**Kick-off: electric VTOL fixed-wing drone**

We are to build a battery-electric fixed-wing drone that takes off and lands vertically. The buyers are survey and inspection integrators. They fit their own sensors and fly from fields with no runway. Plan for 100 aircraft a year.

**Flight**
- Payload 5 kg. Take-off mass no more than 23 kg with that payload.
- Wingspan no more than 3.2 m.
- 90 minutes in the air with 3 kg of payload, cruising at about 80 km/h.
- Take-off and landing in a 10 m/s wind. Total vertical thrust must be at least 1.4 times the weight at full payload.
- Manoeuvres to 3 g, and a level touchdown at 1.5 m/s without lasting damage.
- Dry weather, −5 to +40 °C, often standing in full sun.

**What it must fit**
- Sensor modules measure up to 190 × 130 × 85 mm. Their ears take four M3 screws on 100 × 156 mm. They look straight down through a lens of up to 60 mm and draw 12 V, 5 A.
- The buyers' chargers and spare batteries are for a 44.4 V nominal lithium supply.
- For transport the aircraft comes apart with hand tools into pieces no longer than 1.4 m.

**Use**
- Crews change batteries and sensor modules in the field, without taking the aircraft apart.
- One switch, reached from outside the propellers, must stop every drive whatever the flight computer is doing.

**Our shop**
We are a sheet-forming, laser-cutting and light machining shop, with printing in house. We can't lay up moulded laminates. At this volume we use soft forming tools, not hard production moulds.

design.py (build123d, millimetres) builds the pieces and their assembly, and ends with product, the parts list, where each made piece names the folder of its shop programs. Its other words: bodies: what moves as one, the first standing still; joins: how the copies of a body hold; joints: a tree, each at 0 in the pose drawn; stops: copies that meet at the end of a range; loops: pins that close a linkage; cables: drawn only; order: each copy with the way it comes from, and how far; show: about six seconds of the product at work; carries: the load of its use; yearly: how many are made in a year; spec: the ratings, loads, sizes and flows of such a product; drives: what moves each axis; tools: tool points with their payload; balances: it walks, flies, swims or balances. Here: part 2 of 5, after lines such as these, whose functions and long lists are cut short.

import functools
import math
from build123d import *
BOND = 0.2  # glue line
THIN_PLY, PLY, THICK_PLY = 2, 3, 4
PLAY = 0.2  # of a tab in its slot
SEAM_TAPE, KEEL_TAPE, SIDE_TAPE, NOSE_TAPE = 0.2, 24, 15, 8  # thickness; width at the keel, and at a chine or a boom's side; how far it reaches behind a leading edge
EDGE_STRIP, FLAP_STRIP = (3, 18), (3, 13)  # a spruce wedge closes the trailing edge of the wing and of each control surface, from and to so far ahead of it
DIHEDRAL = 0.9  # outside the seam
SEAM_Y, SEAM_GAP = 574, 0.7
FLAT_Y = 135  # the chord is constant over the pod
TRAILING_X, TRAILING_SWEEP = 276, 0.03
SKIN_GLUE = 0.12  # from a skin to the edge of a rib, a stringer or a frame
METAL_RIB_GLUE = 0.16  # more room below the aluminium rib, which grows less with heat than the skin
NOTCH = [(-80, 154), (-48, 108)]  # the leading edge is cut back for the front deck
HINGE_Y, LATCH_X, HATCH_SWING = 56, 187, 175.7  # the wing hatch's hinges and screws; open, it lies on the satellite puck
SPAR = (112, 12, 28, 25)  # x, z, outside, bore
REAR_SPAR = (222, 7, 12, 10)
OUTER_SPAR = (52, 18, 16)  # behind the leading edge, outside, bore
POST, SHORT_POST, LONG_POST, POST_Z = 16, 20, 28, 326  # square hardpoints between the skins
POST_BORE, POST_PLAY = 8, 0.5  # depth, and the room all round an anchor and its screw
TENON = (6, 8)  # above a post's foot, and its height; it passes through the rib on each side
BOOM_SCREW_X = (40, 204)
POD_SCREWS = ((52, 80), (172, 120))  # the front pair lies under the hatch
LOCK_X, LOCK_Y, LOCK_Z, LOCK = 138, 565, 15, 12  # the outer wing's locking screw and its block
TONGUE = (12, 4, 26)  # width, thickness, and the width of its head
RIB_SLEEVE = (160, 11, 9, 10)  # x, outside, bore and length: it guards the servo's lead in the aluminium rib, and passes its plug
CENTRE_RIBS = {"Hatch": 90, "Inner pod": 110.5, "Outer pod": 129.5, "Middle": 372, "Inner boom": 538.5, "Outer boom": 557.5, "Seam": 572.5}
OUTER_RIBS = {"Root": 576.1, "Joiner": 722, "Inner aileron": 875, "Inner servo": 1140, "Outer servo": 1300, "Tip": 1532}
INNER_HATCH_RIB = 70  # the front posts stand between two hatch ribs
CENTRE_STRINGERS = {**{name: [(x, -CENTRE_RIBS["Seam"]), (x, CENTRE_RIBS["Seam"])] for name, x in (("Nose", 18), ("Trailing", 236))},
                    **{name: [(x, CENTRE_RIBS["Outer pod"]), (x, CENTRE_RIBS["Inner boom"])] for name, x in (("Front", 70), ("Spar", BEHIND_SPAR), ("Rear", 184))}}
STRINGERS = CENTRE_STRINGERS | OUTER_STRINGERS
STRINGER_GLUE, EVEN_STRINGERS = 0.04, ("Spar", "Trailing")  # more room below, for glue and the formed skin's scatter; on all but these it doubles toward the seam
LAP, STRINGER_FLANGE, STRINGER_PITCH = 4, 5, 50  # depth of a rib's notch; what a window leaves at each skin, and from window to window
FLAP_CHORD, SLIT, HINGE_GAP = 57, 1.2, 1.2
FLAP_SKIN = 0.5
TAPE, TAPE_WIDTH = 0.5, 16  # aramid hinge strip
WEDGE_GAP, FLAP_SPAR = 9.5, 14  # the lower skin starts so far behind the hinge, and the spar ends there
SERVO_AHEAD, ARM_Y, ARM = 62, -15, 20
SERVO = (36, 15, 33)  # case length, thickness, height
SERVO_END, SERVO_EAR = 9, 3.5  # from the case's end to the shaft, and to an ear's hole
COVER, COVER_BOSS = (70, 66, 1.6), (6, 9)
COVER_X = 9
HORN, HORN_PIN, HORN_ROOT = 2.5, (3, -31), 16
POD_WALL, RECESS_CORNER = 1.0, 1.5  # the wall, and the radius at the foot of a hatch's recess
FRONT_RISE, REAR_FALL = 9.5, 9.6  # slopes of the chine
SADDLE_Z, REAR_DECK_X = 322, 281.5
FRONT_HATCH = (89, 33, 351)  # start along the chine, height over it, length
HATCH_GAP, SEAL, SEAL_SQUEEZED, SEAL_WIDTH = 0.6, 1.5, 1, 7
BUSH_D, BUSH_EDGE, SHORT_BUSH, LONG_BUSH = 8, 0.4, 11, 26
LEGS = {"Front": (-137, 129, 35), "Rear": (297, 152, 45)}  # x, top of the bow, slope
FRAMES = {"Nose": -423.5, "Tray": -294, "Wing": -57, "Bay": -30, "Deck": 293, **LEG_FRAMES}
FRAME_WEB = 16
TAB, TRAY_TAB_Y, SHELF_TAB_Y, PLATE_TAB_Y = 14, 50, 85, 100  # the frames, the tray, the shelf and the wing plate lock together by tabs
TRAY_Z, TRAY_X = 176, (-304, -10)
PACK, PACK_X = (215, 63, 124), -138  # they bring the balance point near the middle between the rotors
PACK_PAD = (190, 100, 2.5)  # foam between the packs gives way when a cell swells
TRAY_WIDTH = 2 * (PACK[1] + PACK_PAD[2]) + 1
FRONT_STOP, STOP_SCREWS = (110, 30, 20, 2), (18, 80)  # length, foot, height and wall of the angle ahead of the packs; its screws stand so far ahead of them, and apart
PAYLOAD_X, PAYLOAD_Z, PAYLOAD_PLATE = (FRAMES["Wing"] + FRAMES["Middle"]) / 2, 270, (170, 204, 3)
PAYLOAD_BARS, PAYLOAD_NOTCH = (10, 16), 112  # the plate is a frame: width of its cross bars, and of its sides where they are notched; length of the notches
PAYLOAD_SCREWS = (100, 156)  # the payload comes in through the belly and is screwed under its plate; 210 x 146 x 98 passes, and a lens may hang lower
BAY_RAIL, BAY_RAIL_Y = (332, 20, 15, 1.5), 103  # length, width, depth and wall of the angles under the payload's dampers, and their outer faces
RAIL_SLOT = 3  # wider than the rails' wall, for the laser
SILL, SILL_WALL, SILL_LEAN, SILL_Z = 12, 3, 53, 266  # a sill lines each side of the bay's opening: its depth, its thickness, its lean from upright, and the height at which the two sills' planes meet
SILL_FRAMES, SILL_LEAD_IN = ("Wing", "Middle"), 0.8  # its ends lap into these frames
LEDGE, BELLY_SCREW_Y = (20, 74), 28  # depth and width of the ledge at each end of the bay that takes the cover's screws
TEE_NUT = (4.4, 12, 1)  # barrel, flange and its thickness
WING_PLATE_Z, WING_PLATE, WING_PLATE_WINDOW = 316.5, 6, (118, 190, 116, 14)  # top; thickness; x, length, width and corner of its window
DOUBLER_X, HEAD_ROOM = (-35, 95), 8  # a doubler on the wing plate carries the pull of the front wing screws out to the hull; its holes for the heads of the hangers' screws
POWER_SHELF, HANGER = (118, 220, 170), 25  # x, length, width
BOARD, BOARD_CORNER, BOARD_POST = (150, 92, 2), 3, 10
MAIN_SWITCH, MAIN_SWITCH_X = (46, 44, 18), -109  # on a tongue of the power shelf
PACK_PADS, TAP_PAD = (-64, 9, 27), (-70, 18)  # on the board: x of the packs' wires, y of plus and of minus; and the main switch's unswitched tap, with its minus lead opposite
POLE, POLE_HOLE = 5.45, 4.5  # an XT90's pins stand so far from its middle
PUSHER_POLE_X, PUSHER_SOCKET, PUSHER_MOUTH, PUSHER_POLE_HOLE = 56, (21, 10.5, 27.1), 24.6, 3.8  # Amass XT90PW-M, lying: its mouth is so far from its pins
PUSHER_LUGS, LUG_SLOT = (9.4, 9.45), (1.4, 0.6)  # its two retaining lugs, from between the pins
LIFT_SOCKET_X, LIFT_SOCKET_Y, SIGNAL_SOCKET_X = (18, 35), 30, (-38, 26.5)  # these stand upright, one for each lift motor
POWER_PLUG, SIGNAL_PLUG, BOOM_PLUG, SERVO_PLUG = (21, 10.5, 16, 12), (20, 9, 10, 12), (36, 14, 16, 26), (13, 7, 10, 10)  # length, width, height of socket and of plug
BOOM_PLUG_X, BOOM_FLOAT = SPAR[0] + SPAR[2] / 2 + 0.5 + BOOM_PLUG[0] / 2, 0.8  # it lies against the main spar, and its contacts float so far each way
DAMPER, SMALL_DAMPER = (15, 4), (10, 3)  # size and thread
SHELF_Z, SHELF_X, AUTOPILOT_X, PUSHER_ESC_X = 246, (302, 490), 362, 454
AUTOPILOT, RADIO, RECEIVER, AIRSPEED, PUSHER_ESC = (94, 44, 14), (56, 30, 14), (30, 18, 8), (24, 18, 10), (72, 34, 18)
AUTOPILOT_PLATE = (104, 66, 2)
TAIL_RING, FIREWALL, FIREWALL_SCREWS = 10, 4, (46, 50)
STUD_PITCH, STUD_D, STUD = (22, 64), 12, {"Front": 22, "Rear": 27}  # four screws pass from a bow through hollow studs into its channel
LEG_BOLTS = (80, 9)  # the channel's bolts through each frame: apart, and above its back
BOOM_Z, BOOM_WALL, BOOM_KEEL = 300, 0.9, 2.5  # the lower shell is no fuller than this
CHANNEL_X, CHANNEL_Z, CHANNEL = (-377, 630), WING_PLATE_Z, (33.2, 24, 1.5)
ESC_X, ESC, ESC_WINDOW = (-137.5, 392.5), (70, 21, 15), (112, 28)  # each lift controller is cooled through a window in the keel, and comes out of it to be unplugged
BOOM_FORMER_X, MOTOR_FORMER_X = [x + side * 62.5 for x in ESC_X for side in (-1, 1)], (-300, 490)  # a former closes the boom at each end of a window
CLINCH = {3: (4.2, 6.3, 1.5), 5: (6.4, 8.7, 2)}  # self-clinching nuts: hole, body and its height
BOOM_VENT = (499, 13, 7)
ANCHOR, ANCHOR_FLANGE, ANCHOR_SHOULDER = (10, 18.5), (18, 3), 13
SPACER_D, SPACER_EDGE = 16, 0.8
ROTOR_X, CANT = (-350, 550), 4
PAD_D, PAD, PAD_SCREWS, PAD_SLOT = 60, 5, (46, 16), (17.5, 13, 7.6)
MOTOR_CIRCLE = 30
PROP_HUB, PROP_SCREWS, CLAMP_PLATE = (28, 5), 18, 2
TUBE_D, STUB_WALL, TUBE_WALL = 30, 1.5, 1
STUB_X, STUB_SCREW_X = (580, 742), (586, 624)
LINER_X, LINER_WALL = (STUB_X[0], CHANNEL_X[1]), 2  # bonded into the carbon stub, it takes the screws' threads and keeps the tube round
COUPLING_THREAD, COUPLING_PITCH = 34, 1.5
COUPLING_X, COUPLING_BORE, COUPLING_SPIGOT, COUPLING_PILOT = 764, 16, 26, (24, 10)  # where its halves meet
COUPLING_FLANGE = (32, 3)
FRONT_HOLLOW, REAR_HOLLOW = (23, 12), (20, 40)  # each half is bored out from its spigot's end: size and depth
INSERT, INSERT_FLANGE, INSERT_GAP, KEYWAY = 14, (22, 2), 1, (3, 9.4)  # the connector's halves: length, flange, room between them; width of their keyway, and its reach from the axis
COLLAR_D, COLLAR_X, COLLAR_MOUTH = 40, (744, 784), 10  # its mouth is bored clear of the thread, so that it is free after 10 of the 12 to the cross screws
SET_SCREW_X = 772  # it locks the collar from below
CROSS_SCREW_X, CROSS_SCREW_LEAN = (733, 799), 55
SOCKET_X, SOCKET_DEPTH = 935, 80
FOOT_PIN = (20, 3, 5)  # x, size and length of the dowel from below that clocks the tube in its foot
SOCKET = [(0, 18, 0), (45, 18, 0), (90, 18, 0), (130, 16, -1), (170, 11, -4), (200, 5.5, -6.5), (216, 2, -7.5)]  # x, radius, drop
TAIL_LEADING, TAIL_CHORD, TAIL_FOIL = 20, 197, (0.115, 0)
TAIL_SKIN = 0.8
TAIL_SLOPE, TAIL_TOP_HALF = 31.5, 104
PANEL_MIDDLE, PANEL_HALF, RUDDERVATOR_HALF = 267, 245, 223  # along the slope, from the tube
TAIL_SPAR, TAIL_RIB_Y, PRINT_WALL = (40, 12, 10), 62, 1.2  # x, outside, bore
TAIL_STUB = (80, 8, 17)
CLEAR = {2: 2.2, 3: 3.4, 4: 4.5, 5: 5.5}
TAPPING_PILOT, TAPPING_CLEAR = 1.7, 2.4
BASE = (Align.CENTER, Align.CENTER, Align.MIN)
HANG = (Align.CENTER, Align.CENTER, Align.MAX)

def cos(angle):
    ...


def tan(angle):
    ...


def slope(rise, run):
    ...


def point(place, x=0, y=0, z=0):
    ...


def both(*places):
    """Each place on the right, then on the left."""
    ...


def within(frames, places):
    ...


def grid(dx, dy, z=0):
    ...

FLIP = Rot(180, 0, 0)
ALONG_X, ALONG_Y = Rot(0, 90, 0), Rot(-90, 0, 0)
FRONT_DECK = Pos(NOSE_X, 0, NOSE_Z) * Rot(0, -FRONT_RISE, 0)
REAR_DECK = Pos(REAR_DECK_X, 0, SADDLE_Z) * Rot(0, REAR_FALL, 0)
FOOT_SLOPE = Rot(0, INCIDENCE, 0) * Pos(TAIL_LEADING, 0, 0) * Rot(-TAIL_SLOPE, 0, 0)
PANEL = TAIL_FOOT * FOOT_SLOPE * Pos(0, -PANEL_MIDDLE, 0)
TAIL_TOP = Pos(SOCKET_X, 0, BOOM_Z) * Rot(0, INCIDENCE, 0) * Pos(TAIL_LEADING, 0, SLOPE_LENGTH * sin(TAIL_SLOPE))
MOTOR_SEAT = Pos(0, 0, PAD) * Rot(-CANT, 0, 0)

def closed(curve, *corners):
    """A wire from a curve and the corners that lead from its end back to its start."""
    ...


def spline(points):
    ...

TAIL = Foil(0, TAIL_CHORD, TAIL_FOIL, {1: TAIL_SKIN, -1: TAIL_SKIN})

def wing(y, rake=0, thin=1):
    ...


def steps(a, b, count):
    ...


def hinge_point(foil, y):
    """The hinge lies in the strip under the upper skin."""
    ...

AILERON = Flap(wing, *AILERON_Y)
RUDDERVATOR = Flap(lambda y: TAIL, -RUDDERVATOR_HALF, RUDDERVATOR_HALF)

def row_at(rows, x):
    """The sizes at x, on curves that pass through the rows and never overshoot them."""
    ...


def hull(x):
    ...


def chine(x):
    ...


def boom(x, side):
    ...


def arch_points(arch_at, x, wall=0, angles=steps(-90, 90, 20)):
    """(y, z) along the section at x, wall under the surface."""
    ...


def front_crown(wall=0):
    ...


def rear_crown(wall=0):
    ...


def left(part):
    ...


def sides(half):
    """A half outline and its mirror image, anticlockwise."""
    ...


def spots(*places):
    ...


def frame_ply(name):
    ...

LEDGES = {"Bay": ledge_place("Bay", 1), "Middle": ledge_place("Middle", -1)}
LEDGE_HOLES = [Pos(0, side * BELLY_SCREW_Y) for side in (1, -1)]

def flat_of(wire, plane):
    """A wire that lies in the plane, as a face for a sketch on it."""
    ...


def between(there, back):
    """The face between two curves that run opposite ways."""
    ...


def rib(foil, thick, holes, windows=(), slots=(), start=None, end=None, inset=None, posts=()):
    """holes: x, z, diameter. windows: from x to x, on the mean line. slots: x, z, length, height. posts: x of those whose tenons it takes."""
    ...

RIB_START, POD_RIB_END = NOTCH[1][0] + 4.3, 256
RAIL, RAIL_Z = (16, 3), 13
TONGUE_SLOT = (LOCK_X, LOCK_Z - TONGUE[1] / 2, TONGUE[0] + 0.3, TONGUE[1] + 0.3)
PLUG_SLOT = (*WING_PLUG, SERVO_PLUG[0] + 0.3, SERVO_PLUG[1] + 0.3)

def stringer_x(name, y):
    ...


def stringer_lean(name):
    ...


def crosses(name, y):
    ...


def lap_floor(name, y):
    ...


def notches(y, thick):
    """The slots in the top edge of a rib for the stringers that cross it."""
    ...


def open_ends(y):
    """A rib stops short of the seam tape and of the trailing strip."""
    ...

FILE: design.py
def outer_spar_at(y):
    """The outer spar runs parallel to the leading edge, from mean line to mean line."""
    ends = [Vector(foil.nose + OUTER_SPAR[0], at, foil.middle(foil.nose + OUTER_SPAR[0])) for at in (OUTER_RIBS["Root"], OUTER_RIBS["Tip"]) for foil in [wing(at)]]
    return ends[0] + (ends[1] - ends[0]) * ((y - ends[0].Y) / (ends[1].Y - ends[0].Y))


def outer_rib(name, windows, joiner=False, pin=False, leads=(), slots=(), **more):
    y = OUTER_RIBS[name]
    drop, spar = (y - SEAM_Y) * tan(DIHEDRAL), outer_spar_at(y)
    holes = [(spar.X, spar.Z, OUTER_SPAR[1] + 0.7)] + [(SPAR[0], SPAR[1] - drop, SPAR[3] + BOND)] * joiner + [(REAR_SPAR[0], REAR_SPAR[1] - drop, REAR_SPAR[3] + BOND)] * pin
    return rib(wing(y + PLY / 2), PLY, [*holes, *leads], windows, [*slots, *notches(y, PLY)], **more)


WEB_AHEAD = TAPE_WIDTH / 2 + 0.4  # from the hinge to the rear web


def web_face(y):
    return hinge_point(wing(y - PLY / 2), y).X - WEB_AHEAD - PLY - 0.1


def make_root_rib():
    return outer_rib("Root", [], True, True, slots=[TONGUE_SLOT, PLUG_SLOT])


def make_joiner_rib():
    return outer_rib("Joiner", [(157, 190)], True, True, **open_ends(OUTER_RIBS["Joiner"]))


LEAD_Z = wing(OUTER_RIBS["Inner aileron"]).middle(RIB_SLEEVE[0])


def make_inner_aileron_rib():
    """Of aluminium: it takes the force at the joiner's end to the outer spar."""
    y = OUTER_RIBS["Inner aileron"]
    above, below = wing(y).rib_inset
    return outer_rib("Inner aileron", [(186, 226)], True, leads=[(RIB_SLEEVE[0], LEAD_Z, RIB_SLEEVE[1] + 0.1)], start=open_ends(y)["start"], inset=(above, below + METAL_RIB_GLUE))


def servo_rib(name, windows):
    return outer_rib(name, windows, **open_ends(OUTER_RIBS[name]) | {"end": web_face(OUTER_RIBS[name])})


def make_inner_servo_rib():
    return servo_rib("Inner servo", [(154, 188), (202, 230)])


def make_outer_servo_rib():
    return servo_rib("Outer servo", [(166, 186), (199, 232)])


def make_tip_rib():
    return outer_rib("Tip", [(218, 248)])


def make_tail_rib():
    return rib(TAIL, PLY, [(TAIL_SPAR[0], 0, TAIL_SPAR[1] + BOND)], [(56, 112)], start=NOSE_TAPE + 2, end=TAIL_CHORD - FLAP_CHORD - WEB_AHEAD - PLY - 0.1, inset=(TAIL_SKIN + BOND, 0))


def rear_web(flap, length, gap):
    """Along X, from skin to skin, just ahead of the hinge strip."""
    def corner(end, side):
        foil = flap.foil_at(flap.ends[end])
        hinge = hinge_point(foil, flap.ends[end])
        return (end - 0.5) * length, round(side * (foil.height(hinge.X - WEB_AHEAD, side) - foil.skin[side] - gap) - hinge.Z, 2)

    with BuildPart() as web:
        with BuildSketch(Plane.XZ):
            Polygon(corner(0, -1), corner(1, -1), corner(1, 1), corner(0, 1), align=None)
        extrude(amount=PLY / 2, both=True)
    return web.part


def make_aileron_web():
    return rear_web(AILERON, OUTER_RIBS["Tip"] - OUTER_RIBS["Inner aileron"] - PLY + 0.1, 0.07)


def make_tail_web():
    return rear_web(RUDDERVATOR, 2 * RUDDERVATOR_HALF, 0.1)


RIB_PLY = {**{side * y: PLY for y in CENTRE_RIBS.values() for side in (1, -1)}, **{y: PLY for y in OUTER_RIBS.values()},
           **{side * y: THICK_PLY for y in (INNER_HATCH_RIB, CENTRE_RIBS["Hatch"]) for side in (1, -1)}}


def stringer_place(name):
    return Pos(*STRINGERS[name][0]) * Rot(0, 0, 90 - stringer_lean(name))


def stringer(name):
    """Along X from its first rib to its last, with a slot from below for each rib between, and windows."""
    (_, y0), (_, y1), lean = *STRINGERS[name], stringer_lean(name)
    along, skew = lambda y: (y - y0) / cos(lean), THIN_PLY * abs(tan(lean))
    near, far = (y1, max(y0, FLAT_Y)) if name in CENTRE_STRINGERS else (y0, y1)
    more = lambda y: STRINGER_GLUE * (1 + (name not in EVEN_STRINGERS) * (max(abs(y), FLAT_Y) - far) / (near - far))
    edge = lambda y, side: min((wing(y).lining(stringer_x(name, y) + way * THIN_PLY / 2, side, more(y)) for way in (1, -1)), key=lambda z: side * z)
    crossed, end = sorted(y for y in RIB_PLY if crosses(name, y)), (PLY + skew + 0.1) / 2
    kinks = [y0 + end, *(y for y in (-FLAT_Y, FLAT_Y) if y0 < 0), y1 - end]
    with BuildPart() as part:
        with BuildSketch(Plane.XZ):
            for a, b in zip(kinks, kinks[1:]):
                add(between(*(spline([(along(y), edge(y, side)) for y in steps(a, b, 4)[::-side]]) for side in (-1, 1))))
            for y in crossed:
                with Locations((along(y), lap_floor(name, y) + 0.1)):
                    Rectangle(RIB_PLY[y] / cos(lean) + skew + PLAY, 60, align=(Align.CENTER, Align.MAX), mode=Mode.SUBTRACT)
            for a, b in zip([y0, *crossed], [*crossed, y1]):
                stops = steps(a + STRINGER_FLANGE, b - STRINGER_FLANGE, round((b - a) / STRINGER_PITCH)) if b - a > STRINGER_PITCH else []
                for c, d in zip(stops, stops[1:]):
                    top, bottom = min(edge(c, 1), edge(d, 1)), max(edge(c, -1), edge(d, -1))
                    high = round(top - bottom) - 2 * STRINGER_FLANGE
                    if high > STRINGER_FLANGE:
                        with Locations((along((c + d) / 2), (top + bottom) / 2)):
                            RectangleRounded(round(d - c) - 2 * STRINGER_FLANGE, high, min(high / 2 - 0.5, 6), mode=Mode.SUBTRACT)
        extrude(amount=THIN_PLY / 2, both=True)
    return part.part


def make_nose_stringer():
    return stringer("Nose")


def make_trailing_stringer():
    return stringer("Trailing")


def make_front_stringer():
    return stringer("Front")


def make_spar_stringer():
    return stringer("Spar")


def make_rear_stringer():
    return stringer("Rear")


def make_leading_stringer():
    return stringer("Leading")


def make_joiner_stringer():
    return stringer("Joiner")


def make_lock_stringer():
    return stringer("Lock")


def make_pin_stringer():
    return stringer("Pin")


def make_root_stringer():
    return stringer("Root")


def make_servo_stringer():
    return stringer("Servo")


def make_aileron_stringer():
    return stringer("Aileron")


def make_tip_stringer():
    return stringer("Tip")


STRIP_Y = {"Centre": (FLAT_Y, CENTRE_RIBS["Seam"] - PLY), "Outer": (OUTER_RIBS["Root"] + PLY, OUTER_RIBS["Inner aileron"] - PLY)}


def strip_place(name):
    """On the trailing edge."""
    y = sum(STRIP_Y[name]) / 2
    return Pos(wing(y).tail, y) * Rot(0, 0, -slope(TRAILING_SWEEP, 1))


def trailing_strip_size(name):
    """Its section and its length."""
    y0, y1 = STRIP_Y[name]
    return [(-EDGE_STRIP[k], round(wing(y1).lining(wing(y1).tail - EDGE_STRIP[k], side), 2)) for k, side in ((1, -1), (0, -1), (0, 1), (1, 1))], round(y1 - y0)


def sawn_strip(section, long):
    with BuildPart() as strip:
        with BuildSketch(Plane.XZ):
            Polygon(*section, align=None)
        extrude(amount=long / 2, both=True)
    return strip.part


def make_centre_trailing_strip():
    return sawn_strip(*trailing_strip_size("Centre"))


def make_outer_trailing_strip():
    return sawn_strip(*trailing_strip_size("Outer"))


def make_wing_nose_block():
    """Closes the notch in the leading edge."""
    (x0, y0), (x1, y1) = NOTCH
    with BuildPart() as block:
        with BuildSketch(Plane.XY.offset(-20)):
            front = sides([(x0 + 0.2, y0), (x1 + 0.2, y1)])
            Polygon(*front[::-1], *sides([(x0 + 4.6, y0 + 1), (RIB_START - 0.1, y1 + 1)]), align=None)
        extrude(amount=60)
        extrude(Face(wing(FLAT_Y).whole(*wing(FLAT_Y).rib_inset)), amount=FLAT_Y, both=True, mode=Mode.INTERSECT)
    return block.part


def post(high):
    """Its tenons carry the load into two ribs, and set its place."""
    bore = ANCHOR[0] / 2 + POST_PLAY
    with BuildPart() as part:
        Box(POST, POST, high, align=BASE)
        with Locations((0, 0, TENON[0])):
            Box(POST, POST + 2 * PLY, TENON[1], align=BASE)
        Cylinder(2.5 + POST_PLAY, high, align=BASE, mode=Mode.SUBTRACT)  # M5
        Cylinder(bore, POST_BORE, align=BASE, mode=Mode.SUBTRACT)
        Cone(bore + 0.5, bore, 0.5, align=BASE, mode=Mode.SUBTRACT)
    return part.part


def make_long_post():
    return post(LONG_POST)


def make_short_post():
    return post(SHORT_POST)


def make_lock_block():
    with BuildPart() as block:
        Box(LOCK, LOCK, LOCK, align=BASE)
        Cylinder(CLEAR[4] / 2, LOCK, align=BASE, mode=Mode.SUBTRACT)
    return block.part


def make_lock_tongue():
    width, thick, head = TONGUE
    neck = OUTER_RIBS["Root"] + PLY / 2 + 0.1 - LOCK_Y
    with BuildPart() as tongue:
        with BuildSketch() as outline:
            Polygon((-width / 2, -5.7), (width / 2, -5.7), (width / 2, neck), (head / 2, neck), (head / 2, neck + 8), (-head / 2, neck + 8), (-head / 2, neck), (-width / 2, neck), align=None)
            chamfer(outline.vertices().group_by(Axis.Y)[0], 1.5)
            Circle(2, mode=Mode.SUBTRACT)  # M4
        extrude(amount=-thick)
    return tongue.part


def make_latch_rail():
    with BuildPart() as rail:
        with BuildSketch():
            Rectangle(RAIL[0], 2 * CENTRE_RIBS["Hatch"] + THICK_PLY)
            with Locations(*spots((0, HINGE_Y))):
                Circle(1.5, mode=Mode.SUBTRACT)  # M3
        extrude(amount=-RAIL[1])
    return rail.part


def turned(profile):
    """A piece turned about Z from its half section (radius, z)."""
    with BuildPart() as part:
        with BuildSketch(Plane.XZ):
            Polygon(*profile, align=None)
        revolve(axis=Axis.Z)
    return part.part


def make_anchor():
    """The captive M5 nut of a boom screw; its shank pilots in the post."""
    (d, long), (flange, thick) = ANCHOR, ANCHOR_FLANGE
    return turned([(2.5, -thick), (flange / 2, -thick), (flange / 2, 0), (d / 2, 0), (d / 2, long - 0.5), (d / 2 - 0.5, long), (2.5, long)])


def make_pod_anchor():
    """The same for a wing screw. Its shoulder passes through the wing plate and meets the spacer, so that the screw clamps metal only."""
    (d, long), (flange, thick), r = ANCHOR, ANCHOR_FLANGE, ANCHOR_SHOULDER / 2
    return turned([(2.5, -thick), (flange / 2, -thick), (flange / 2, 0), (r, 0), (r, WING_PLATE), (d / 2, WING_PLATE), (d / 2, long - 0.5), (d / 2 - 0.5, long), (2.5, long)])


def sleeve(outside, bore, long, edge=BUSH_EDGE):
    r, b = outside / 2, bore / 2
    return turned([(b, 0), (r, 0), (r, long - edge), (r - edge, long), (b, long)])


def make_spacer():
    return sleeve(SPACER_D, ANCHOR[0] + 0.2, POST_Z - CHANNEL_Z, SPACER_EDGE)


def make_short_bush():
    return sleeve(BUSH_D, CLEAR[3], SHORT_BUSH)


def make_long_bush():
    return sleeve(BUSH_D, CLEAR[3], LONG_BUSH)


# ---------------------------------------------------------------- Control surfaces

def flap_skin(flap, side):
    width = flap.sheet(side)[1]
    with BuildPart() as skin:
        with BuildSketch():
            Rectangle(width, flap.length, align=(Align.MIN, Align.CENTER))
            if side < 0:
                with Locations((FLAP_SPAR - WEDGE_GAP + HORN_ROOT / 2 + 0.2, ARM_Y)):
                    Rectangle(HORN_ROOT + 0.6, HORN + 0.2, mode=Mode.SUBTRACT)
        extrude(amount=-side * FLAP_SKIN)
    return skin.part


def flap_spar_section(flap):
    top = lambda x: point(flap.tape, x, 0, -TAPE / 2 - 0.05).Z
    corners = [(1, top(1)), (1, top(1) - 2), (WEDGE_GAP + 0.5, flap.inside(WEDGE_GAP + 0.5, -1) + 0.1), (FLAP_SPAR, flap.inside(FLAP_SPAR, -1) + 0.1), (FLAP_SPAR, top(FLAP_SPAR))]
    return [(x, round(z, 2)) for x, z in corners]


def flap_strip_section(flap):
    return [(FLAP_CHORD - FLAP_STRIP[k], round(flap.inside(FLAP_CHORD - FLAP_STRIP[k], side) - 0.1 * side, 2)) for k, side in ((1, -1), (0, -1), (0, 1), (1, 1))]


def flap_rib(flap):
    x0, x1 = FLAP_SPAR + 0.1, FLAP_CHORD - FLAP_STRIP[1] - 0.1
    with BuildPart() as part:
        with BuildSketch(Plane.XZ):
            Polygon(*[(x, flap.inside(x, side) - 0.1 * side) for x, side in ((x0, -1), (x1, -1), (x1, 1), (x0, 1))], align=None)
        extrude(amount=PLY / 2, both=True)
    return part.part


def hinge_strip(flap):
    with BuildPart() as strip:
        Box(TAPE_WIDTH, flap.length, TAPE)
    return strip.part


def make_aileron_upper_skin():
    return flap_skin(AILERON, 1)


def make_aileron_lower_skin():
    return flap_skin(AILERON, -1)


def make_aileron_spar():
    return sawn_strip(flap_spar_section(AILERON), AILERON.length)


def make_aileron_trailing_strip():
    return sawn_strip(flap_strip_section(AILERON), AILERON.length)


def make_aileron_rib():
    return flap_rib(AILERON)


def make_aileron_hinge():
    return hinge_strip(AILERON)


def make_ruddervator_upper_skin():
    return flap_skin(RUDDERVATOR, 1)


def make_ruddervator_lower_skin():
    return flap_skin(RUDDERVATOR, -1)


def make_ruddervator_spar():
    return sawn_strip(flap_spar_section(RUDDERVATOR), RUDDERVATOR.length)


def make_ruddervator_trailing_strip():
    return sawn_strip(flap_strip_section(RUDDERVATOR), RUDDERVATOR.length)


def make_ruddervator_rib():
    return flap_rib(RUDDERVATOR)


def make_ruddervator_hinge():
    return hinge_strip(RUDDERVATOR)


def make_horn():
    x0, x1, (px, pz) = FLAP_SPAR + 0.1, FLAP_SPAR + 0.1 + HORN_ROOT, HORN_PIN
    with BuildPart() as horn:
        with BuildSketch(Plane.XZ) as outline:
            Polygon((x0, -3.5), (x0, -18), (px - 8, pz + 1), (px + 1, pz - 6.5), (x1, -18), (x1, -7), align=None)
            fillet([v for v in outline.vertices() if v.Y < -25], 3)
            with Locations(HORN_PIN):
                Circle(1, mode=Mode.SUBTRACT)  # M2
        extrude(amount=HORN / 2, both=True)
    return horn.part


SHAFT_Z = COVER[2] + SERVO[1] / 2
SERVO_FACE, EAR_Y = ARM_Y + 5, ARM_Y + 12
EAR_X = (-SERVO_END - SERVO_EAR, SERVO[0] - SERVO_END + SERVO_EAR)
COVER_SCREWS = [Pos(COVER_X, 0) * p for p in grid(COVER[0] - 8, COVER[1] - 8)]


def make_servo_cover():
    with BuildPart() as cover:
        with BuildSketch():
            with Locations((COVER_X, 0)):
                RectangleRounded(*COVER[:2], 4)
            with Locations((0, ARM_Y - 4)):
                RectangleRounded(34, 13, 2, mode=Mode.SUBTRACT)
            with Locations(*COVER_SCREWS):
                Circle(TAPPING_CLEAR / 2, mode=Mode.SUBTRACT)
        extrude(amount=COVER[2])
        with Locations(*((x, EAR_Y + 2, COVER[2]) for x in EAR_X)):
            Box(2 * SERVO_EAR - 0.4, 8, SERVO[1] - 3, align=(Align.CENTER, Align.MIN, Align.MIN))
        with Locations(*(Pos(x, EAR_Y, SHAFT_Z) * ALONG_Y for x in EAR_X)):
            Cylinder(TAPPING_PILOT / 2, 12, align=BASE, mode=Mode.SUBTRACT)
    return cover.part


def make_servo_frame():
    with BuildPart() as frame:
        with BuildSketch(Plane.XY.offset(COVER[2])):
            with Locations((COVER_X, 0)):
                RectangleRounded(COVER[0] + 12, COVER[1] + 12, 4)
                RectangleRounded(COVER[0] - 16, COVER[1] - 14, 4, mode=Mode.SUBTRACT)
        extrude(amount=2)
        with Locations(*(Pos(0, 0, COVER[2]) * place for place in COVER_SCREWS)):
            Cylinder(COVER_BOSS[0] / 2, COVER_BOSS[1], align=BASE)
            Cylinder(TAPPING_PILOT / 2, COVER_BOSS[1], align=BASE, mode=Mode.SUBTRACT)
    return frame.part


# ---------------------------------------------------------------- Tail

SPIGOT = PANEL_HALF - RUDDERVATOR_HALF
SPIGOT_POCKETS = ((9, TAIL_SPAR[0] - 9), (TAIL_SPAR[0] + 9, 150))  # from x to x, each side of the spar's seat


def tail_plug(wall, y0, y1, x0=None, x1=None):
    """A length of the tail's section, wall under its surface."""
    plug = Solid.extrude(Face(TAIL.whole(wall, end=x1, y=y0)), (0, y1 - y0, 0))
    return plug & Solid.make_box(300, 2000, 60, Plane((x0, -1000, -30))) if x0 else plug


def spar_seat(y0, y1):
    return Solid.make_cylinder(TAIL_SPAR[1] / 2 + 0.1, y1 - y0, Plane((TAIL_SPAR[0], y0, 0), z_dir=(0, 1, 0)))


def make_tail_top():
    slope_at, seam = TAIL_TOP.inverse() * PANEL, -PANEL_HALF - BOND

    def half(wall, y):
        wires = [TAIL.whole(wall), TAIL.whole(wall, y=TAIL_TOP_HALF, lean=tan(TAIL_SLOPE / 2)), slope_at * TAIL.whole(wall, y=y)]
        return Solid.make_loft(wires, ruled=True)

    with BuildPart() as top:
        add(half(0, seam))
        add(slope_at * tail_plug(TAIL_SKIN + BOND, seam, seam + SPIGOT))
        add(half(PRINT_WALL, seam - 2) - Solid.make_box(PRINT_WALL, 400, 100, Plane((TAIL_SPAR[0], -100, -50))), mode=Mode.SUBTRACT)
        for x0, x1 in SPIGOT_POCKETS:
            add(slope_at * tail_plug(2.5, seam - 3, seam + SPIGOT + 1, x0, x1), mode=Mode.SUBTRACT)
        add(slope_at * spar_seat(seam + 1, seam + SPIGOT + 1), mode=Mode.SUBTRACT)
        mirror(about=Plane.XZ)
        with Locations((TAIL_STUB[0], 0, 0)):
            Cylinder(TAIL_STUB[1] / 2 - 0.9, 20, align=BASE, mode=Mode.SUBTRACT)
    return top.part

@functools.cache
def make_right_tail_foot():
    seam = PANEL_HALF + BOND - PANEL_MIDDLE
    ring = lambda x, r, drop: Wire.make_circle(r, Plane((x, 0, drop), (0, 0, -1), (1, 0, 0)))
    shape = lambda x0, x1, wall: Solid.make_loft([ring(x, r - wall, drop) for x in steps(x0, x1, 12) for r, drop in [row_at(SOCKET, x)]])
    with BuildPart() as foot:
        add(shape(0, SOCKET[-1][0], 0))
        add(FOOT_SLOPE * tail_plug(0, seam, 0))
        add(FOOT_SLOPE * tail_plug(TAIL_SKIN + BOND, seam - SPIGOT, seam))
        add(shape(SOCKET_DEPTH + 2, 195, 1.6), mode=Mode.SUBTRACT)
        with Locations(ALONG_X):
            Cylinder(TUBE_D / 2 + 0.1, SOCKET_DEPTH, align=BASE, mode=Mode.SUBTRACT)
            Cylinder(TUBE_D / 2 - 2, SOCKET_DEPTH + 4, align=BASE, mode=Mode.SUBTRACT)
            Cone(TUBE_D / 2 + 0.9, TUBE_D / 2, 0.9, align=BASE, mode=Mode.SUBTRACT)
        with Locations(Pos(FOOT_PIN[0], 0, 0)):
            Cylinder(FOOT_PIN[1] / 2 + 0.05, TUBE_D, align=HANG, mode=Mode.SUBTRACT)
        add(FOOT_SLOPE * tail_plug(2.5, seam - SPIGOT - 1, -3, SOCKET_DEPTH - 14, 150), mode=Mode.SUBTRACT)
        for x0, x1 in SPIGOT_POCKETS:
            add(FOOT_SLOPE * tail_plug(3, seam - SPIGOT - 1, seam, x0, min(x1, SOCKET_DEPTH)), mode=Mode.SUBTRACT)
        add(FOOT_SLOPE * spar_seat(seam - SPIGOT - 1, seam + 1), mode=Mode.SUBTRACT)
    return foot.part


def make_left_tail_foot():
    return left(make_right_tail_foot())


# ---------------------------------------------------------------- Booms and couplings

PAD_HOLES = grid(*PAD_SCREWS)
MOTOR_HOLES = [Rot(0, 0, 45 + 90 * k) * Pos(MOTOR_CIRCLE / 2, 0) * Rot(0, 0, -45 - 90 * k) for k in range(4)]
ESC_SCREWS = [Pos(side * (ESC[0] / 2 - 15), 0) for side in (-1, 1)]
ESC_HOLES = within([Pos(x, 0) for x in ESC_X], ESC_SCREWS)
LEAD_X = (ROTOR_X[0] + PAD_SLOT[0], ROTOR_X[1] - PAD_SLOT[0])
COUNTERSUNK, SUNK_HEAD = 3.9, 8.96  # from the motor's seat to the faces of its screws, and their heads' size


def channel_holes():
    with BuildSketch() as holes:
        with Locations(*within([Pos(x, 0) for x in ROTOR_X], PAD_HOLES)):
            Circle(CLEAR[3] / 2)
        with Locations(*ESC_HOLES):
            Circle(CLINCH[3][0] / 2)
        with Locations(*((x, 0) for x in BOOM_SCREW_X)):
            Circle(ANCHOR[0] / 2 + 0.1)
        with Locations(*((x, 0) for x in LEAD_X)):
            SlotOverall(PAD_SLOT[1] + 1.5, PAD_SLOT[2] + 0.3, rotation=90)
        with Locations((BOOM_PLUG_X, 0)):
            Rectangle(BOOM_PLUG[0] + 0.2, BOOM_PLUG[1] + 0.2)
        with Locations((BOOM_VENT[0], 0)):
            RectangleRounded(*BOOM_VENT[1:], 2.5)
    return holes.sketch


def make_boom_channel():
    width, depth, sheet = CHANNEL
    with BuildPart() as channel:
        with BuildSketch(Plane.YZ.offset(CHANNEL_X[0])) as section:
            Rectangle(width, depth, align=(Align.CENTER, Align.MAX))
            fillet(section.vertices().group_by(Axis.Y)[-1], 2 * sheet)
            with BuildSketch(mode=Mode.SUBTRACT) as inside, Locations((0, -sheet)):
                Rectangle(width - 2 * sheet, depth, align=(Align.CENTER, Align.MAX))
                fillet(inside.vertices().group_by(Axis.Y)[-1], sheet)
        extrude(amount=CHANNEL_X[1] - CHANNEL_X[0])
        extrude(channel_holes(), amount=-2 * sheet, mode=Mode.SUBTRACT)
        with Locations(*(Pos(x, 0, BOOM_Z - CHANNEL_Z) * ALONG_Y for x in STUB_SCREW_X)):
            Cylinder(CLEAR[3] / 2, 2 * width, mode=Mode.SUBTRACT)
    return channel.part


def former(x):
    """It ties the channel to the shell, which takes the torsion."""
    width, depth, sheet = CHANNEL
    top, lip = CHANNEL_Z - BOOM_Z - sheet - 0.1, CHANNEL_Z - BOOM_Z - depth - 0.2
    with BuildPart() as part:
        with BuildSketch(Plane.YZ) as outline:
            add(arch_face(lambda at: boom(at, -1), x, BOOM_WALL + BOND, None, lip))
            with Locations((0, lip)):
                Rectangle(width - 2 * sheet - 0.2, top - lip, align=(Align.CENTER, Align.MIN))
            chamfer(outline.vertices().group_by(Axis.Y)[-1], 1.2)
            with Locations((0, 1)):
                RectangleRounded(23, 20, 4, mode=Mode.SUBTRACT)
        extrude(amount=PLY / 2, both=True)
    return part.part


def make_boom_former():
    return former(BOOM_FORMER_X[1] - PLY)


def make_motor_former():
    return former(MOTOR_FORMER_X[0] + PLY / 2)


def make_motor_pad():
    """A wedge that leans the motor outward."""
    with BuildPart() as pad:
        with BuildSketch(Plane(MOTOR_SEAT)):
            Circle(PAD_D / 2)
            with Locations(*MOTOR_HOLES):
                Circle(CLEAR[4] / 2, mode=Mode.SUBTRACT)
            with Locations((PAD_SLOT[0], 0), (-PAD_SLOT[0], 0)):
                SlotOverall(*PAD_SLOT[1:], rotation=90, mode=Mode.SUBTRACT)
        extrude(amount=-2 * PAD)
        with Locations(*(MOTOR_SEAT * p * Pos(0, 0, SUNK_HEAD / 2 - COUNTERSUNK) for p in MOTOR_HOLES)):
            Cone(8, 0, 8, align=HANG, mode=Mode.SUBTRACT)  # ISO 10642 M4
        split(bisect_by=Plane.XY, keep=Keep.TOP)
        with Locations(*PAD_HOLES):
            Cylinder(1.5, 2 * PAD, align=BASE, mode=Mode.SUBTRACT)  # M3
    return pad.part


def make_clamp_plate():
    with BuildPart() as plate:
        with BuildSketch():
            Circle(PROP_HUB[0] / 2 - 1)
            Circle(2.1, mode=Mode.SUBTRACT)
            with PolarLocations(PROP_SCREWS / 2, 2):
                Circle(CLEAR[3] / 2, mode=Mode.SUBTRACT)
        extrude(amount=CLAMP_PLATE)
    return plate.part


TUBE_X = (COLLAR_X[1] + 0.5, SOCKET_X + SOCKET_DEPTH)
LEANS = [Rot(side * CROSS_SCREW_LEAN, 0, 0) for side in (1, -1)]


def cross_screws(x):
    """On a tube that lies along X."""
    return [Pos(x, 0, 0) * lean * Pos(0, 0, TUBE_D / 2) for lean in LEANS]


STUB_SCREWS = [Pos(x, 0, 0) * Rot(side * 90, 0, 0) * Pos(0, 0, TUBE_D / 2) for x in STUB_SCREW_X for side in (1, -1)]


FOOT_PIN_SEAT = Pos(SOCKET_X + FOOT_PIN[0], 0, -TUBE_D / 2) * FLIP


def tail_tube(ends, d, wall, screws, hole, pinned=()):
    with BuildPart() as tube:
        with BuildSketch(Plane.YZ.offset(ends[0])):
            Circle(d / 2)
            Circle(d / 2 - wall, mode=Mode.SUBTRACT)
        extrude(amount=ends[1] - ends[0])
        with Locations(*screws):
            Cylinder(hole / 2, 10, mode=Mode.SUBTRACT)
        for place in pinned:
            with Locations(place):
                Cylinder(FOOT_PIN[1] / 2 + 0.05, 10, mode=Mode.SUBTRACT)
    return tube.part


def make_stub_tube():
    return tail_tube(STUB_X, TUBE_D, STUB_WALL, cross_screws(CROSS_SCREW_X[0]) + STUB_SCREWS, CLEAR[3])


def make_stub_liner():
    return tail_tube(LINER_X, FRONT_SPIGOT, LINER_WALL, STUB_SCREWS, 3)  # M3


def make_tail_tube():
    return tail_tube(TUBE_X, TUBE_D, TUBE_WALL, cross_screws(CROSS_SCREW_X[1]), CLEAR[3], pinned=[FOOT_PIN_SEAT])


def coupling_part(profile, tapped, deep, keyway=True):
    """Turned about X from its half section (x, radius). The keyway clocks the connector."""
    with BuildPart() as part:
        with BuildSketch():
            Polygon(*profile, align=None)
        revolve(axis=Axis.X)
        with Locations(*tapped):
            Cylinder(1.5, 2 * deep, mode=Mode.SUBTRACT)  # M3
        if keyway:
            with Locations((COUPLING_X, 0, 0)):
                Box(120, KEYWAY[1], KEYWAY[0], align=(Align.CENTER, Align.MIN, Align.CENTER), mode=Mode.SUBTRACT)
    return part.part


THREAD_X, PILOT_PLAY = COUPLING_X - 16, 0.06
PILOT_BORE = COUPLING_PILOT[1] + 2 * INSERT_FLANGE[1] + INSERT_GAP  # its floor is the seat of the tail socket
FRONT_SPIGOT, REAR_SPIGOT = TUBE_D - 2 * STUB_WALL - 0.1, TUBE_D - 2 * TUBE_WALL - 0.1


def hollow(x, way, size):
    """The corners of a spigot's wider bore, from its mouth at x inward."""
    d, deep = size
    return [(x, d / 2), (x + way * deep, d / 2), (x + way * deep, COUPLING_BORE / 2)]


def make_coupling_socket():
    x0, x1, r, pilot = STUB_X[1] - COUPLING_SPIGOT, COUPLING_X, COUPLING_THREAD / 2, COUPLING_PILOT[0]
    return coupling_part([*hollow(x0, 1, FRONT_HOLLOW), (x1 - PILOT_BORE, COUPLING_BORE / 2), (x1 - PILOT_BORE, pilot / 2), (x1 - 0.5, pilot / 2), (x1, pilot / 2 + 0.5), (x1, r - 1), (x1 - 1, r),
                          (THREAD_X, r), (THREAD_X, TUBE_D / 2), (STUB_X[1], TUBE_D / 2), (STUB_X[1], FRONT_SPIGOT / 2), (x0 + 0.8, FRONT_SPIGOT / 2), (x0, FRONT_SPIGOT / 2 - 0.8)], cross_screws(CROSS_SCREW_X[0]), 11)


def make_coupling_plug():
    (pilot, deep), (flange, thick), x1 = COUPLING_PILOT, COUPLING_FLANGE, TUBE_X[0] + COUPLING_SPIGOT
    x0, r = COUPLING_X - deep, (pilot - PILOT_PLAY) / 2
    return coupling_part([(x0, COUPLING_BORE / 2), *hollow(x1, -1, REAR_HOLLOW)[::-1], (x1, REAR_SPIGOT / 2 - 0.8), (x1 - 0.8, REAR_SPIGOT / 2), (TUBE_X[0], REAR_SPIGOT / 2), (TUBE_X[0], TUBE_D / 2),
                          (COUPLING_X + thick, TUBE_D / 2), (COUPLING_X + thick, flange / 2), (COUPLING_X, flange / 2), (COUPLING_X, r), (x0 + 0.8, r), (x0, r - 0.8)], cross_screws(CROSS_SCREW_X[1]), 11)


COLLAR_BORE, COLLAR_RELIEF, COLLAR_TAPER = TUBE_D + 0.4, (COUPLING_THREAD + 0.6, 5), (5, 10)
SET_SCREW = Pos(SET_SCREW_X, 0, -COLLAR_D / 2) * FLIP


def make_collar():
    (x0, x1), r, seat, (relief, wide) = COLLAR_X, COLLAR_D / 2, COUPLING_X + COUPLING_FLANGE[1], COLLAR_RELIEF
    return coupling_part([(x0, relief / 2), (x0 + COLLAR_MOUTH, relief / 2), (x0 + COLLAR_MOUTH, COUPLING_THREAD / 2), (seat - wide, COUPLING_THREAD / 2), (seat - wide, relief / 2), (seat, relief / 2),
                          (seat, COLLAR_BORE / 2), (x1, COLLAR_BORE / 2), (x1, r - 3), (x1 - COLLAR_TAPER[1], r), (x0 + COLLAR_TAPER[0], r), (x0, r - 1.5)], [SET_SCREW], 8, False)



LINE = POD_WALL + SKIN_GLUE  # from the outside to the edge of a frame


def arch_face(arch_at, x, wall, low=None, high=None, half=500):
    """The section at x as a face in (y, z), between two heights."""
    face = flat_of(closed(spline(arch_points(arch_at, x, wall))), Plane.XY)
    low, high = -100 if low is None else low, 500 if high is None else high
    return (face & Face.make_rect(2 * half, high - low, Plane((0, (low + high) / 2)))).face()


def deck_face(x, low, high=500, half=500):
    """The room under a deck at x, as a face in (y, z)."""
    room = FRONT_DECK * front_crown(LINE) if x < 0 else REAR_DECK * rear_crown(LINE)
    face = Plane.YZ.offset(x).to_local_coords((room & Face.make_rect(2 * half, high - low, Plane.YZ.shift_origin((0, 0, (low + high) / 2)).offset(x))).face())
    return face if face.normal_at().Z > 0 else -face


def inside(arch_at, x, z, wall=LINE):
    """The y at which the section at x, wall under the surface, passes the height z."""
    points = arch_points(arch_at, x, wall, steps(0, 90, 90))
    (y0, z0), (y1, z1) = next(((a, b) for a, b in zip(points, points[1:]) if (a[1] - z) * (b[1] - z) <= 0), points[-2:])
    return y0 + (y1 - y0) * (z - z0) / (z1 - z0)


def frame_outline(name):
    """Where a frame's smaller face lies."""
    x = FRAMES[name]
    return x + math.copysign(frame_ply(name) / 2, x)


def pair(y, z, wide, high):
    """Two tabs or slots in a frame, one each side; z is their middle."""
    with BuildSketch() as shapes:
        with Locations((y, z), (-y, z)):
            Rectangle(wide, high)
    return shapes.sketch


def slots(x, y, thick):
    """Where a level plate takes the two tabs of a frame."""
    with BuildSketch() as shapes:
        with Locations(*spots((x, y))):
            Rectangle(thick + PLAY, TAB + PLAY)
    return shapes.sketch


TRAY_TABS = (TRAY_TAB_Y, TRAY_Z - THICK_PLY / 2, TAB, THICK_PLY)
PLATE_SLOTS = (PLATE_TAB_Y, WING_PLATE_Z - WING_PLATE / 2, 2 * TAB + PLAY, WING_PLATE + PLAY)
RAIL_TOP = PAYLOAD_Z - DAMPER[0]


def hull_frame(name, top):
    """A frame's outline up to top; it bridges the keel's tape."""
    x = frame_outline(name)
    with BuildSketch() as outline:
        add(arch_face(hull, x, LINE, None, top))
        if name not in LEDGES:
            with Locations((0, hull(x).z(KEEL_TAPE / 2) + LINE + 1)):
                Rectangle(KEEL_TAPE + 2, 10, align=(Align.CENTER, Align.MAX), mode=Mode.SUBTRACT)
    return outline.sketch


def leg_bolt_holes(leg):
    with BuildSketch() as holes:
        with Locations((0, LEGS[leg][1] + STUD[leg] + LEG_BOLTS[1])), GridLocations(LEG_BOLTS[0], 0, 2, 1):
            Circle(CLEAR[4] / 2)
    return holes.sketch


def ledge_slots(name):
    return pair(BELLY_SCREW_Y, LEDGES[name].position.Z - THICK_PLY / 2, TAB + PLAY, THICK_PLY + PLAY)


def rail_slots():
    """Each rail's inside corner rests in an L-shaped slot."""
    _, wide, deep, wall = BAY_RAIL
    y, z = BAY_RAIL_Y - wall - PLAY / 2, RAIL_TOP - wall - PLAY / 2
    wide, deep = wide - wall + RAIL_SLOT, deep - wall + RAIL_SLOT
    return pair(y + RAIL_SLOT - wide / 2, z + RAIL_SLOT / 2, wide, RAIL_SLOT) + pair(y + RAIL_SLOT / 2, z + RAIL_SLOT - deep / 2, RAIL_SLOT, deep)


SILL_AT = Pos(0, 0, SILL_Z) * Rot(SILL_LEAN, 0, 0)


def sill_foot(x):
    """The z, in the sill's frame, down to which both its faces reach."""
    points = [point(SILL_AT.inverse(), x, y, z) for y, z in arch_points(hull, x, LINE, steps(0, 90, 90))]
    return max(a.Z + (b.Z - a.Z) * (y - a.Y) / (b.Y - a.Y) for y in (-SILL_WALL / 2, SILL_WALL / 2) for a, b in zip(points, points[1:]) if a.Y <= y < b.Y)


def lap_notch(thick, deep):
    """The corners of a notch that runs along X from its mouth."""
    half = (thick + PLAY) / 2
    return sides([(-SILL_LEAD_IN, half + 2 * SILL_LEAD_IN), (SILL_LEAD_IN, half), (deep, half)])


def sill_notches(name):
    with BuildSketch() as shapes:
        with Locations(*(Pos(0, SILL_Z) * Rot(0, 0, 90 + side * SILL_LEAN) * Pos(sill_foot(FRAMES[name]), 0) for side in (1, -1))):
            Polygon(*lap_notch(SILL_WALL, LAP + PLAY / 2), align=None)
    return shapes.sketch


def bay(x, top):
    """The opening of a frame above the tray."""
    with BuildSketch() as opening:
        add(arch_face(hull, x, FRAME_WEB, TRAY_Z + 8, top))
        with Locations((0, TRAY_Z - THICK_PLY)):
            Rectangle(TRAY_WIDTH + 2, top - TRAY_Z + THICK_PLY, align=(Align.CENTER, Align.MIN))
    return opening.sketch


def frame(name, sketch):
    with BuildPart() as part:
        extrude(Plane.YZ.from_local_coords(sketch), amount=frame_ply(name) / 2, both=True)
    return part.part


def make_nose_frame():
    x = frame_outline("Nose")
    ledge = chine(x) + (FRONT_HATCH[1] - SEAL_SQUEEZED - LINE) / cos(FRONT_RISE)
    with BuildSketch() as outline:
        add([arch_face(hull, x, POD_WALL - 0.08, None, chine(x) + 0.5), deck_face(x, chine(x) + 0.5, ledge)])
        with Locations(*((v.X, v.Y) for v in outline.vertices().group_by(Axis.Y)[-1])):
            Circle(2.5, mode=Mode.SUBTRACT)  # clears the ledge's inside corners
        with Locations((0, 212)):
            RectangleRounded(96, 46, 20, mode=Mode.SUBTRACT)
    return frame("Nose", outline.sketch)


def make_tray_frame():
    with BuildSketch() as outline:
        add([hull_frame("Tray", TRAY_Z - THICK_PLY), pair(*TRAY_TABS)])
        with Locations((0, 158)):
            SlotOverall(60, 14, mode=Mode.SUBTRACT)
    return frame("Tray", outline.sketch)


def make_bay_frame():
    with BuildSketch() as outline:
        add([hull_frame("Bay", TRAY_Z - THICK_PLY), pair(*TRAY_TABS)])
        add(ledge_slots("Bay"), mode=Mode.SUBTRACT)
        with Locations((0, 146)):
            SlotOverall(50, 12, mode=Mode.SUBTRACT)
    return frame("Bay", outline.sketch)


def front_leg_frame(name):
    x = frame_outline(name)
    top = chine(x) - SIDE_TAPE / 2 - 1.5
    with BuildSketch() as outline:
        add(hull_frame(name, top))
        add([bay(x, top + 1), leg_bolt_holes("Front")], mode=Mode.SUBTRACT)
        add(pair(*TRAY_TABS))
    return frame(name, outline.sketch)


def make_pack_frame():
    return front_leg_frame("Pack")


def make_front_leg_frame():
    return front_leg_frame("Front leg")


def make_wing_frame():
    x, lintel = frame_outline("Wing"), WING_PLATE_Z - WING_PLATE - 2
    with BuildSketch() as outline:
        add([hull_frame("Wing", SADDLE_Z - 1), deck_face(x + PLY, SADDLE_Z - 1, half=NOTCH[1][1] + 2)])
        add(bay(x, lintel - 8), mode=Mode.SUBTRACT)
        with Locations((0, lintel)):
            Rectangle(TRAY_WIDTH + 2, 20, align=(Align.CENTER, Align.MAX), mode=Mode.SUBTRACT)
        add([pair(*TRAY_TABS), pair(BAY_RAIL_Y - 2, RAIL_TOP - 7, 48, 30)])  # the brackets of the bay rails
        add([rail_slots(), pair(*PLATE_SLOTS), sill_notches("Wing")], mode=Mode.SUBTRACT)
        with Locations((0, 153)):
            SlotOverall(70, 18, mode=Mode.SUBTRACT)
    return frame("Wing", outline.sketch)


def make_middle_frame():
    with BuildSketch() as outline:
        add(hull_frame("Middle", WING_PLATE_Z))
        add([leg_bolt_holes("Rear"), ledge_slots("Middle"), rail_slots(), pair(*PLATE_SLOTS), sill_notches("Middle")], mode=Mode.SUBTRACT)
        with Locations((0, 254)):
            RectangleRounded(148, 96, 18, mode=Mode.SUBTRACT)
    return frame("Middle", outline.sketch)


def make_rear_leg_frame():
    with BuildSketch() as outline:
        add([hull_frame("Rear leg", SHELF_Z - PLY), pair(SHELF_TAB_Y, SHELF_Z - PLY / 2, TAB, PLY)])
        add(leg_bolt_holes("Rear"), mode=Mode.SUBTRACT)
        with Locations((0, SHELF_Z - 26)):
            RectangleRounded(120, 26, 12, mode=Mode.SUBTRACT)
    return frame("Rear leg", outline.sketch)


def make_deck_frame():
    """An arch under the rear deck's front edge; its legs pilot in the hull."""
    x = frame_outline("Deck")
    foot = chine(x) - 2 * FRAME_WEB
    with BuildSketch() as outline:
        add([arch_face(hull, x, LINE, foot, chine(x)), deck_face(x, chine(x))])
        with Locations((0, foot)):
            Ellipse(113, 42, mode=Mode.SUBTRACT)
    return frame("Deck", outline.sketch)


def floor_between(x0, x1, z):
    """A level plate's outline from hull to hull."""
    return between(*(spline([(x, side * inside(hull, x, z)) for x in steps(x0, x1, 8)[::-side]]) for side in (1, -1)))


POWER = Pos(POWER_SHELF[0], 0, WING_PLATE_Z - WING_PLATE - HANGER)
HANGERS = grid(POWER_SHELF[1] - 16, POWER_SHELF[2] - 24)
BOARD_HOLES = grid(BOARD[0] - 12, BOARD[1] - 12)
PAYLOAD_DAMPERS = grid(PAYLOAD_PLATE[0] - 24, PAYLOAD_PLATE[1] - 20)
AUTOPILOT_DAMPERS = grid(AUTOPILOT_PLATE[0] - 14, AUTOPILOT_PLATE[1] - 12)
PUSHER_ESC_HOLES = [Pos(7 - PUSHER_ESC[0] / 2, side * 8) for side in (-1, 1)]  # both under the rear hatch
STOP_HOLES = [Pos(side * STOP_SCREWS[1] / 2, STOP_SCREWS[0]) for side in (1, -1)]
STOP_AT = Pos(PACK_X - PACK[0] / 2, 0, TRAY_Z) * Rot(0, 0, 90)


def make_wing_plate():
    x0, x1 = FRAMES["Wing"] + PLY / 2, FRAMES["Middle"] - THICK_PLY / 2
    with BuildPart() as plate:
        with BuildSketch():
            add(floor_between(x0, x1, WING_PLATE_Z - WING_PLATE))
            with Locations(*spots((x0, PLATE_TAB_Y), (x1, PLATE_TAB_Y))):
                Rectangle(2 * PLY, 2 * TAB)
            with Locations((WING_PLATE_WINDOW[0], 0)):
                RectangleRounded(*WING_PLATE_WINDOW[1:], mode=Mode.SUBTRACT)
            with Locations((245, 0)):
                RectangleRounded(30, 200, 12, mode=Mode.SUBTRACT)
            with Locations(*spots(*POD_SCREWS)):
                Circle(ANCHOR_SHOULDER / 2 + 0.1, mode=Mode.SUBTRACT)
            with Locations(*within([Pos(POWER_SHELF[0], 0)], HANGERS)):
                Circle(CLEAR[3] / 2, mode=Mode.SUBTRACT)
        extrude(amount=-WING_PLATE)
    return plate.part


def make_plate_doubler():
    """Its face grain runs from hull to hull, and the front spacers locate it."""
    with BuildPart() as doubler:
        with BuildSketch():
            add(floor_between(*DOUBLER_X, WING_PLATE_Z))
            with Locations((WING_PLATE_WINDOW[0], 0)):
                RectangleRounded(*WING_PLATE_WINDOW[1:], mode=Mode.SUBTRACT)
            with Locations(*spots(POD_SCREWS[0])):
                Circle(SPACER_D / 2 + BOND, mode=Mode.SUBTRACT)
            with Locations(*within([Pos(POWER_SHELF[0], 0)], HANGERS[:2])):
                Circle(HEAD_ROOM / 2, mode=Mode.SUBTRACT)
        extrude(amount=THICK_PLY)
    return doubler.part


TRAY_FRAMES = ("Tray", "Pack", "Front leg", "Wing", "Bay")


def make_tray():
    with BuildPart() as tray:
        with BuildSketch():
            with Locations((sum(TRAY_X) / 2, 0)):
                RectangleRounded(TRAY_X[1] - TRAY_X[0], TRAY_WIDTH, 8)
            with Locations(*spots((-200, 30), (-84, 30))):
                RectangleRounded(36, 26, 10, mode=Mode.SUBTRACT)
            add([slots(FRAMES[name], TRAY_TAB_Y, frame_ply(name)) for name in TRAY_FRAMES], mode=Mode.SUBTRACT)
            with Locations(*((place.position.X, place.position.Y) for place in within([STOP_AT], STOP_HOLES))):
                Circle(TEE_NUT[0] / 2 + 0.1, mode=Mode.SUBTRACT)
        extrude(amount=-THICK_PLY)
    return tray.part


def angle_bar(size, holes, d):
    """Along X, with its corner on the axis and holes in the leg that lies along Y."""
    long, wide, high, wall = size
    with BuildPart() as bar:
        with BuildSketch(Plane.YZ):
            Polygon((0, 0), (wide, 0), (wide, wall), (wall, wall), (wall, high), (0, high), align=None)
        extrude(amount=long / 2, both=True)
        with Locations(*holes):
            Cylinder(d / 2, 4 * wall, mode=Mode.SUBTRACT)
    return bar.part


def make_front_stop():
    """It shuts the packs in against the pack stop, and comes out with two thumb screws."""
    return angle_bar(FRONT_STOP, STOP_HOLES, CLEAR[3])


RAIL_HOLES = [Pos(place.position.X, BAY_RAIL_Y - place.position.Y) for place in PAYLOAD_DAMPERS[1::2]]


def make_bay_rail():
    return angle_bar(BAY_RAIL, RAIL_HOLES, CLEAR[4])


def make_bay_sill():
    """It stands square on the hull, bonded and filleted, and keeps the edge of the belly's opening from buckling. In the heat it grows as the hull does."""
    foot = [Vector(x, sill_foot(x)) for x in steps(*map(frame_outline, SILL_FRAMES), 12)]
    with BuildPart() as sill:
        with BuildSketch(Plane.XZ):
            add(between(spline(foot), spline([p + Vector(0, SILL) for p in foot[::-1]])))
            for name in SILL_FRAMES:
                with Locations(Pos(FRAMES[name], sill_foot(FRAMES[name]) + SILL) * Rot(0, 0, -90)):
                    Polygon(*lap_notch(frame_ply(name), SILL - LAP), align=None, mode=Mode.SUBTRACT)
        extrude(amount=SILL_WALL / 2, both=True)
    return sill.part


def make_cover_ledge():
    with BuildPart() as ledge:
        with BuildSketch() as outline:
            Rectangle(*LEDGE)
            fillet(outline.vertices().group_by(Axis.X)[-1], 6)
            with Locations(*LEDGE_HOLES):
                with Locations((-LEDGE[0] / 2, 0)):
                    Rectangle(2 * PLY, TAB)
                Circle(TEE_NUT[0] / 2 + 0.1, mode=Mode.SUBTRACT)
        extrude(amount=-THICK_PLY)
    return ledge.part


def make_pack_stop():
    with BuildPart() as stop:
        Box(14, TRAY_WIDTH - 12, 6, align=(Align.MIN, Align.CENTER, Align.MIN))
    return stop.part


def make_pack_pad():
    with BuildPart() as pad:
        with BuildSketch():
            RectangleRounded(*PACK_PAD[:2], 8)
        extrude(amount=PACK_PAD[2])
    return pad.part


def make_payload_plate():
    cross, side = PAYLOAD_BARS
    with BuildPart() as plate:
        with BuildSketch():
            RectangleRounded(*PAYLOAD_PLATE[:2], 8)
            RectangleRounded(PAYLOAD_PLATE[0] - 2 * cross, PAYLOAD_SCREWS[1] - side, 14, mode=Mode.SUBTRACT)
            with Locations(*spots((0, PAYLOAD_PLATE[1] / 2))):
                RectangleRounded(PAYLOAD_NOTCH, PAYLOAD_PLATE[1] - PAYLOAD_SCREWS[1] - side, 14, mode=Mode.SUBTRACT)
            with Locations(*PAYLOAD_DAMPERS):
                Circle(CLEAR[4] / 2, mode=Mode.SUBTRACT)
            with Locations(*grid(*PAYLOAD_SCREWS)):
                Circle(1.5, mode=Mode.SUBTRACT)  # M3
        extrude(amount=PAYLOAD_PLATE[2])
    return plate.part


def make_power_shelf():
    with BuildPart() as shelf:
        with BuildSketch():
            RectangleRounded(*POWER_SHELF[1:], 8)
            with Locations((MAIN_SWITCH_X, 0)):
                RectangleRounded(MAIN_SWITCH[0] + 4, MAIN_SWITCH[1] + 4, 4)
            RectangleRounded(BOARD[0] - 26, BOARD[1] - 4, 14, mode=Mode.SUBTRACT)
            with Locations(*HANGERS, *BOARD_HOLES):
                Circle(CLEAR[3] / 2, mode=Mode.SUBTRACT)
        extrude(amount=-PLY)
    return shelf.part


LIFT_POLES = both(*(Pos(x, LIFT_SOCKET_Y) * Rot(0, 0, 90) for x in LIFT_SOCKET_X))


def make_power_board():
    with BuildPart() as board:
        with BuildSketch():
            RectangleRounded(*BOARD[:2], BOARD_CORNER)
            with Locations(*BOARD_HOLES):
                Circle(1.6, mode=Mode.SUBTRACT)
            with Locations(*within(LIFT_POLES, [Pos(POLE, 0), Pos(-POLE, 0)]), *spots(*((PACK_PADS[0], y) for y in PACK_PADS[1:]))):
                Circle(POLE_HOLE / 2, mode=Mode.SUBTRACT)
            with Locations(*spots((PUSHER_POLE_X, POLE))):
                Circle(PUSHER_POLE_HOLE / 2, mode=Mode.SUBTRACT)
            with Locations(*spots((PUSHER_POLE_X + PUSHER_LUGS[0], PUSHER_LUGS[1]))):
                SlotOverall(*LUG_SLOT, mode=Mode.SUBTRACT)
        extrude(amount=BOARD[2])
    return board.part


def make_avionics_shelf():
    with BuildPart() as shelf:
        with BuildSketch():
            add(floor_between(*SHELF_X, SHELF_Z - PLY))
            add(slots(FRAMES["Rear leg"], SHELF_TAB_Y, THICK_PLY), mode=Mode.SUBTRACT)
            with Locations((AUTOPILOT_X + 20, 0)):
                RectangleRounded(66, 28, 10, mode=Mode.SUBTRACT)
            with Locations(*within([Pos(AUTOPILOT_X, 0)], AUTOPILOT_DAMPERS)):
                Circle(CLEAR[3] / 2, mode=Mode.SUBTRACT)
            with Locations(*within([Pos(PUSHER_ESC_X, 0)], PUSHER_ESC_HOLES)):
                Circle(TEE_NUT[0] / 2 + 0.1, mode=Mode.SUBTRACT)
        extrude(amount=-PLY)
    return shelf.part


def make_autopilot_plate():
    with BuildPart() as plate:
        with BuildSketch():
            RectangleRounded(*AUTOPILOT_PLATE[:2], 6)
            with Locations(*AUTOPILOT_DAMPERS):
                Circle(CLEAR[3] / 2, mode=Mode.SUBTRACT)
        extrude(amount=AUTOPILOT_PLATE[2])
    return plate.part


FIREWALL_HOLES = grid(*FIREWALL_SCREWS)
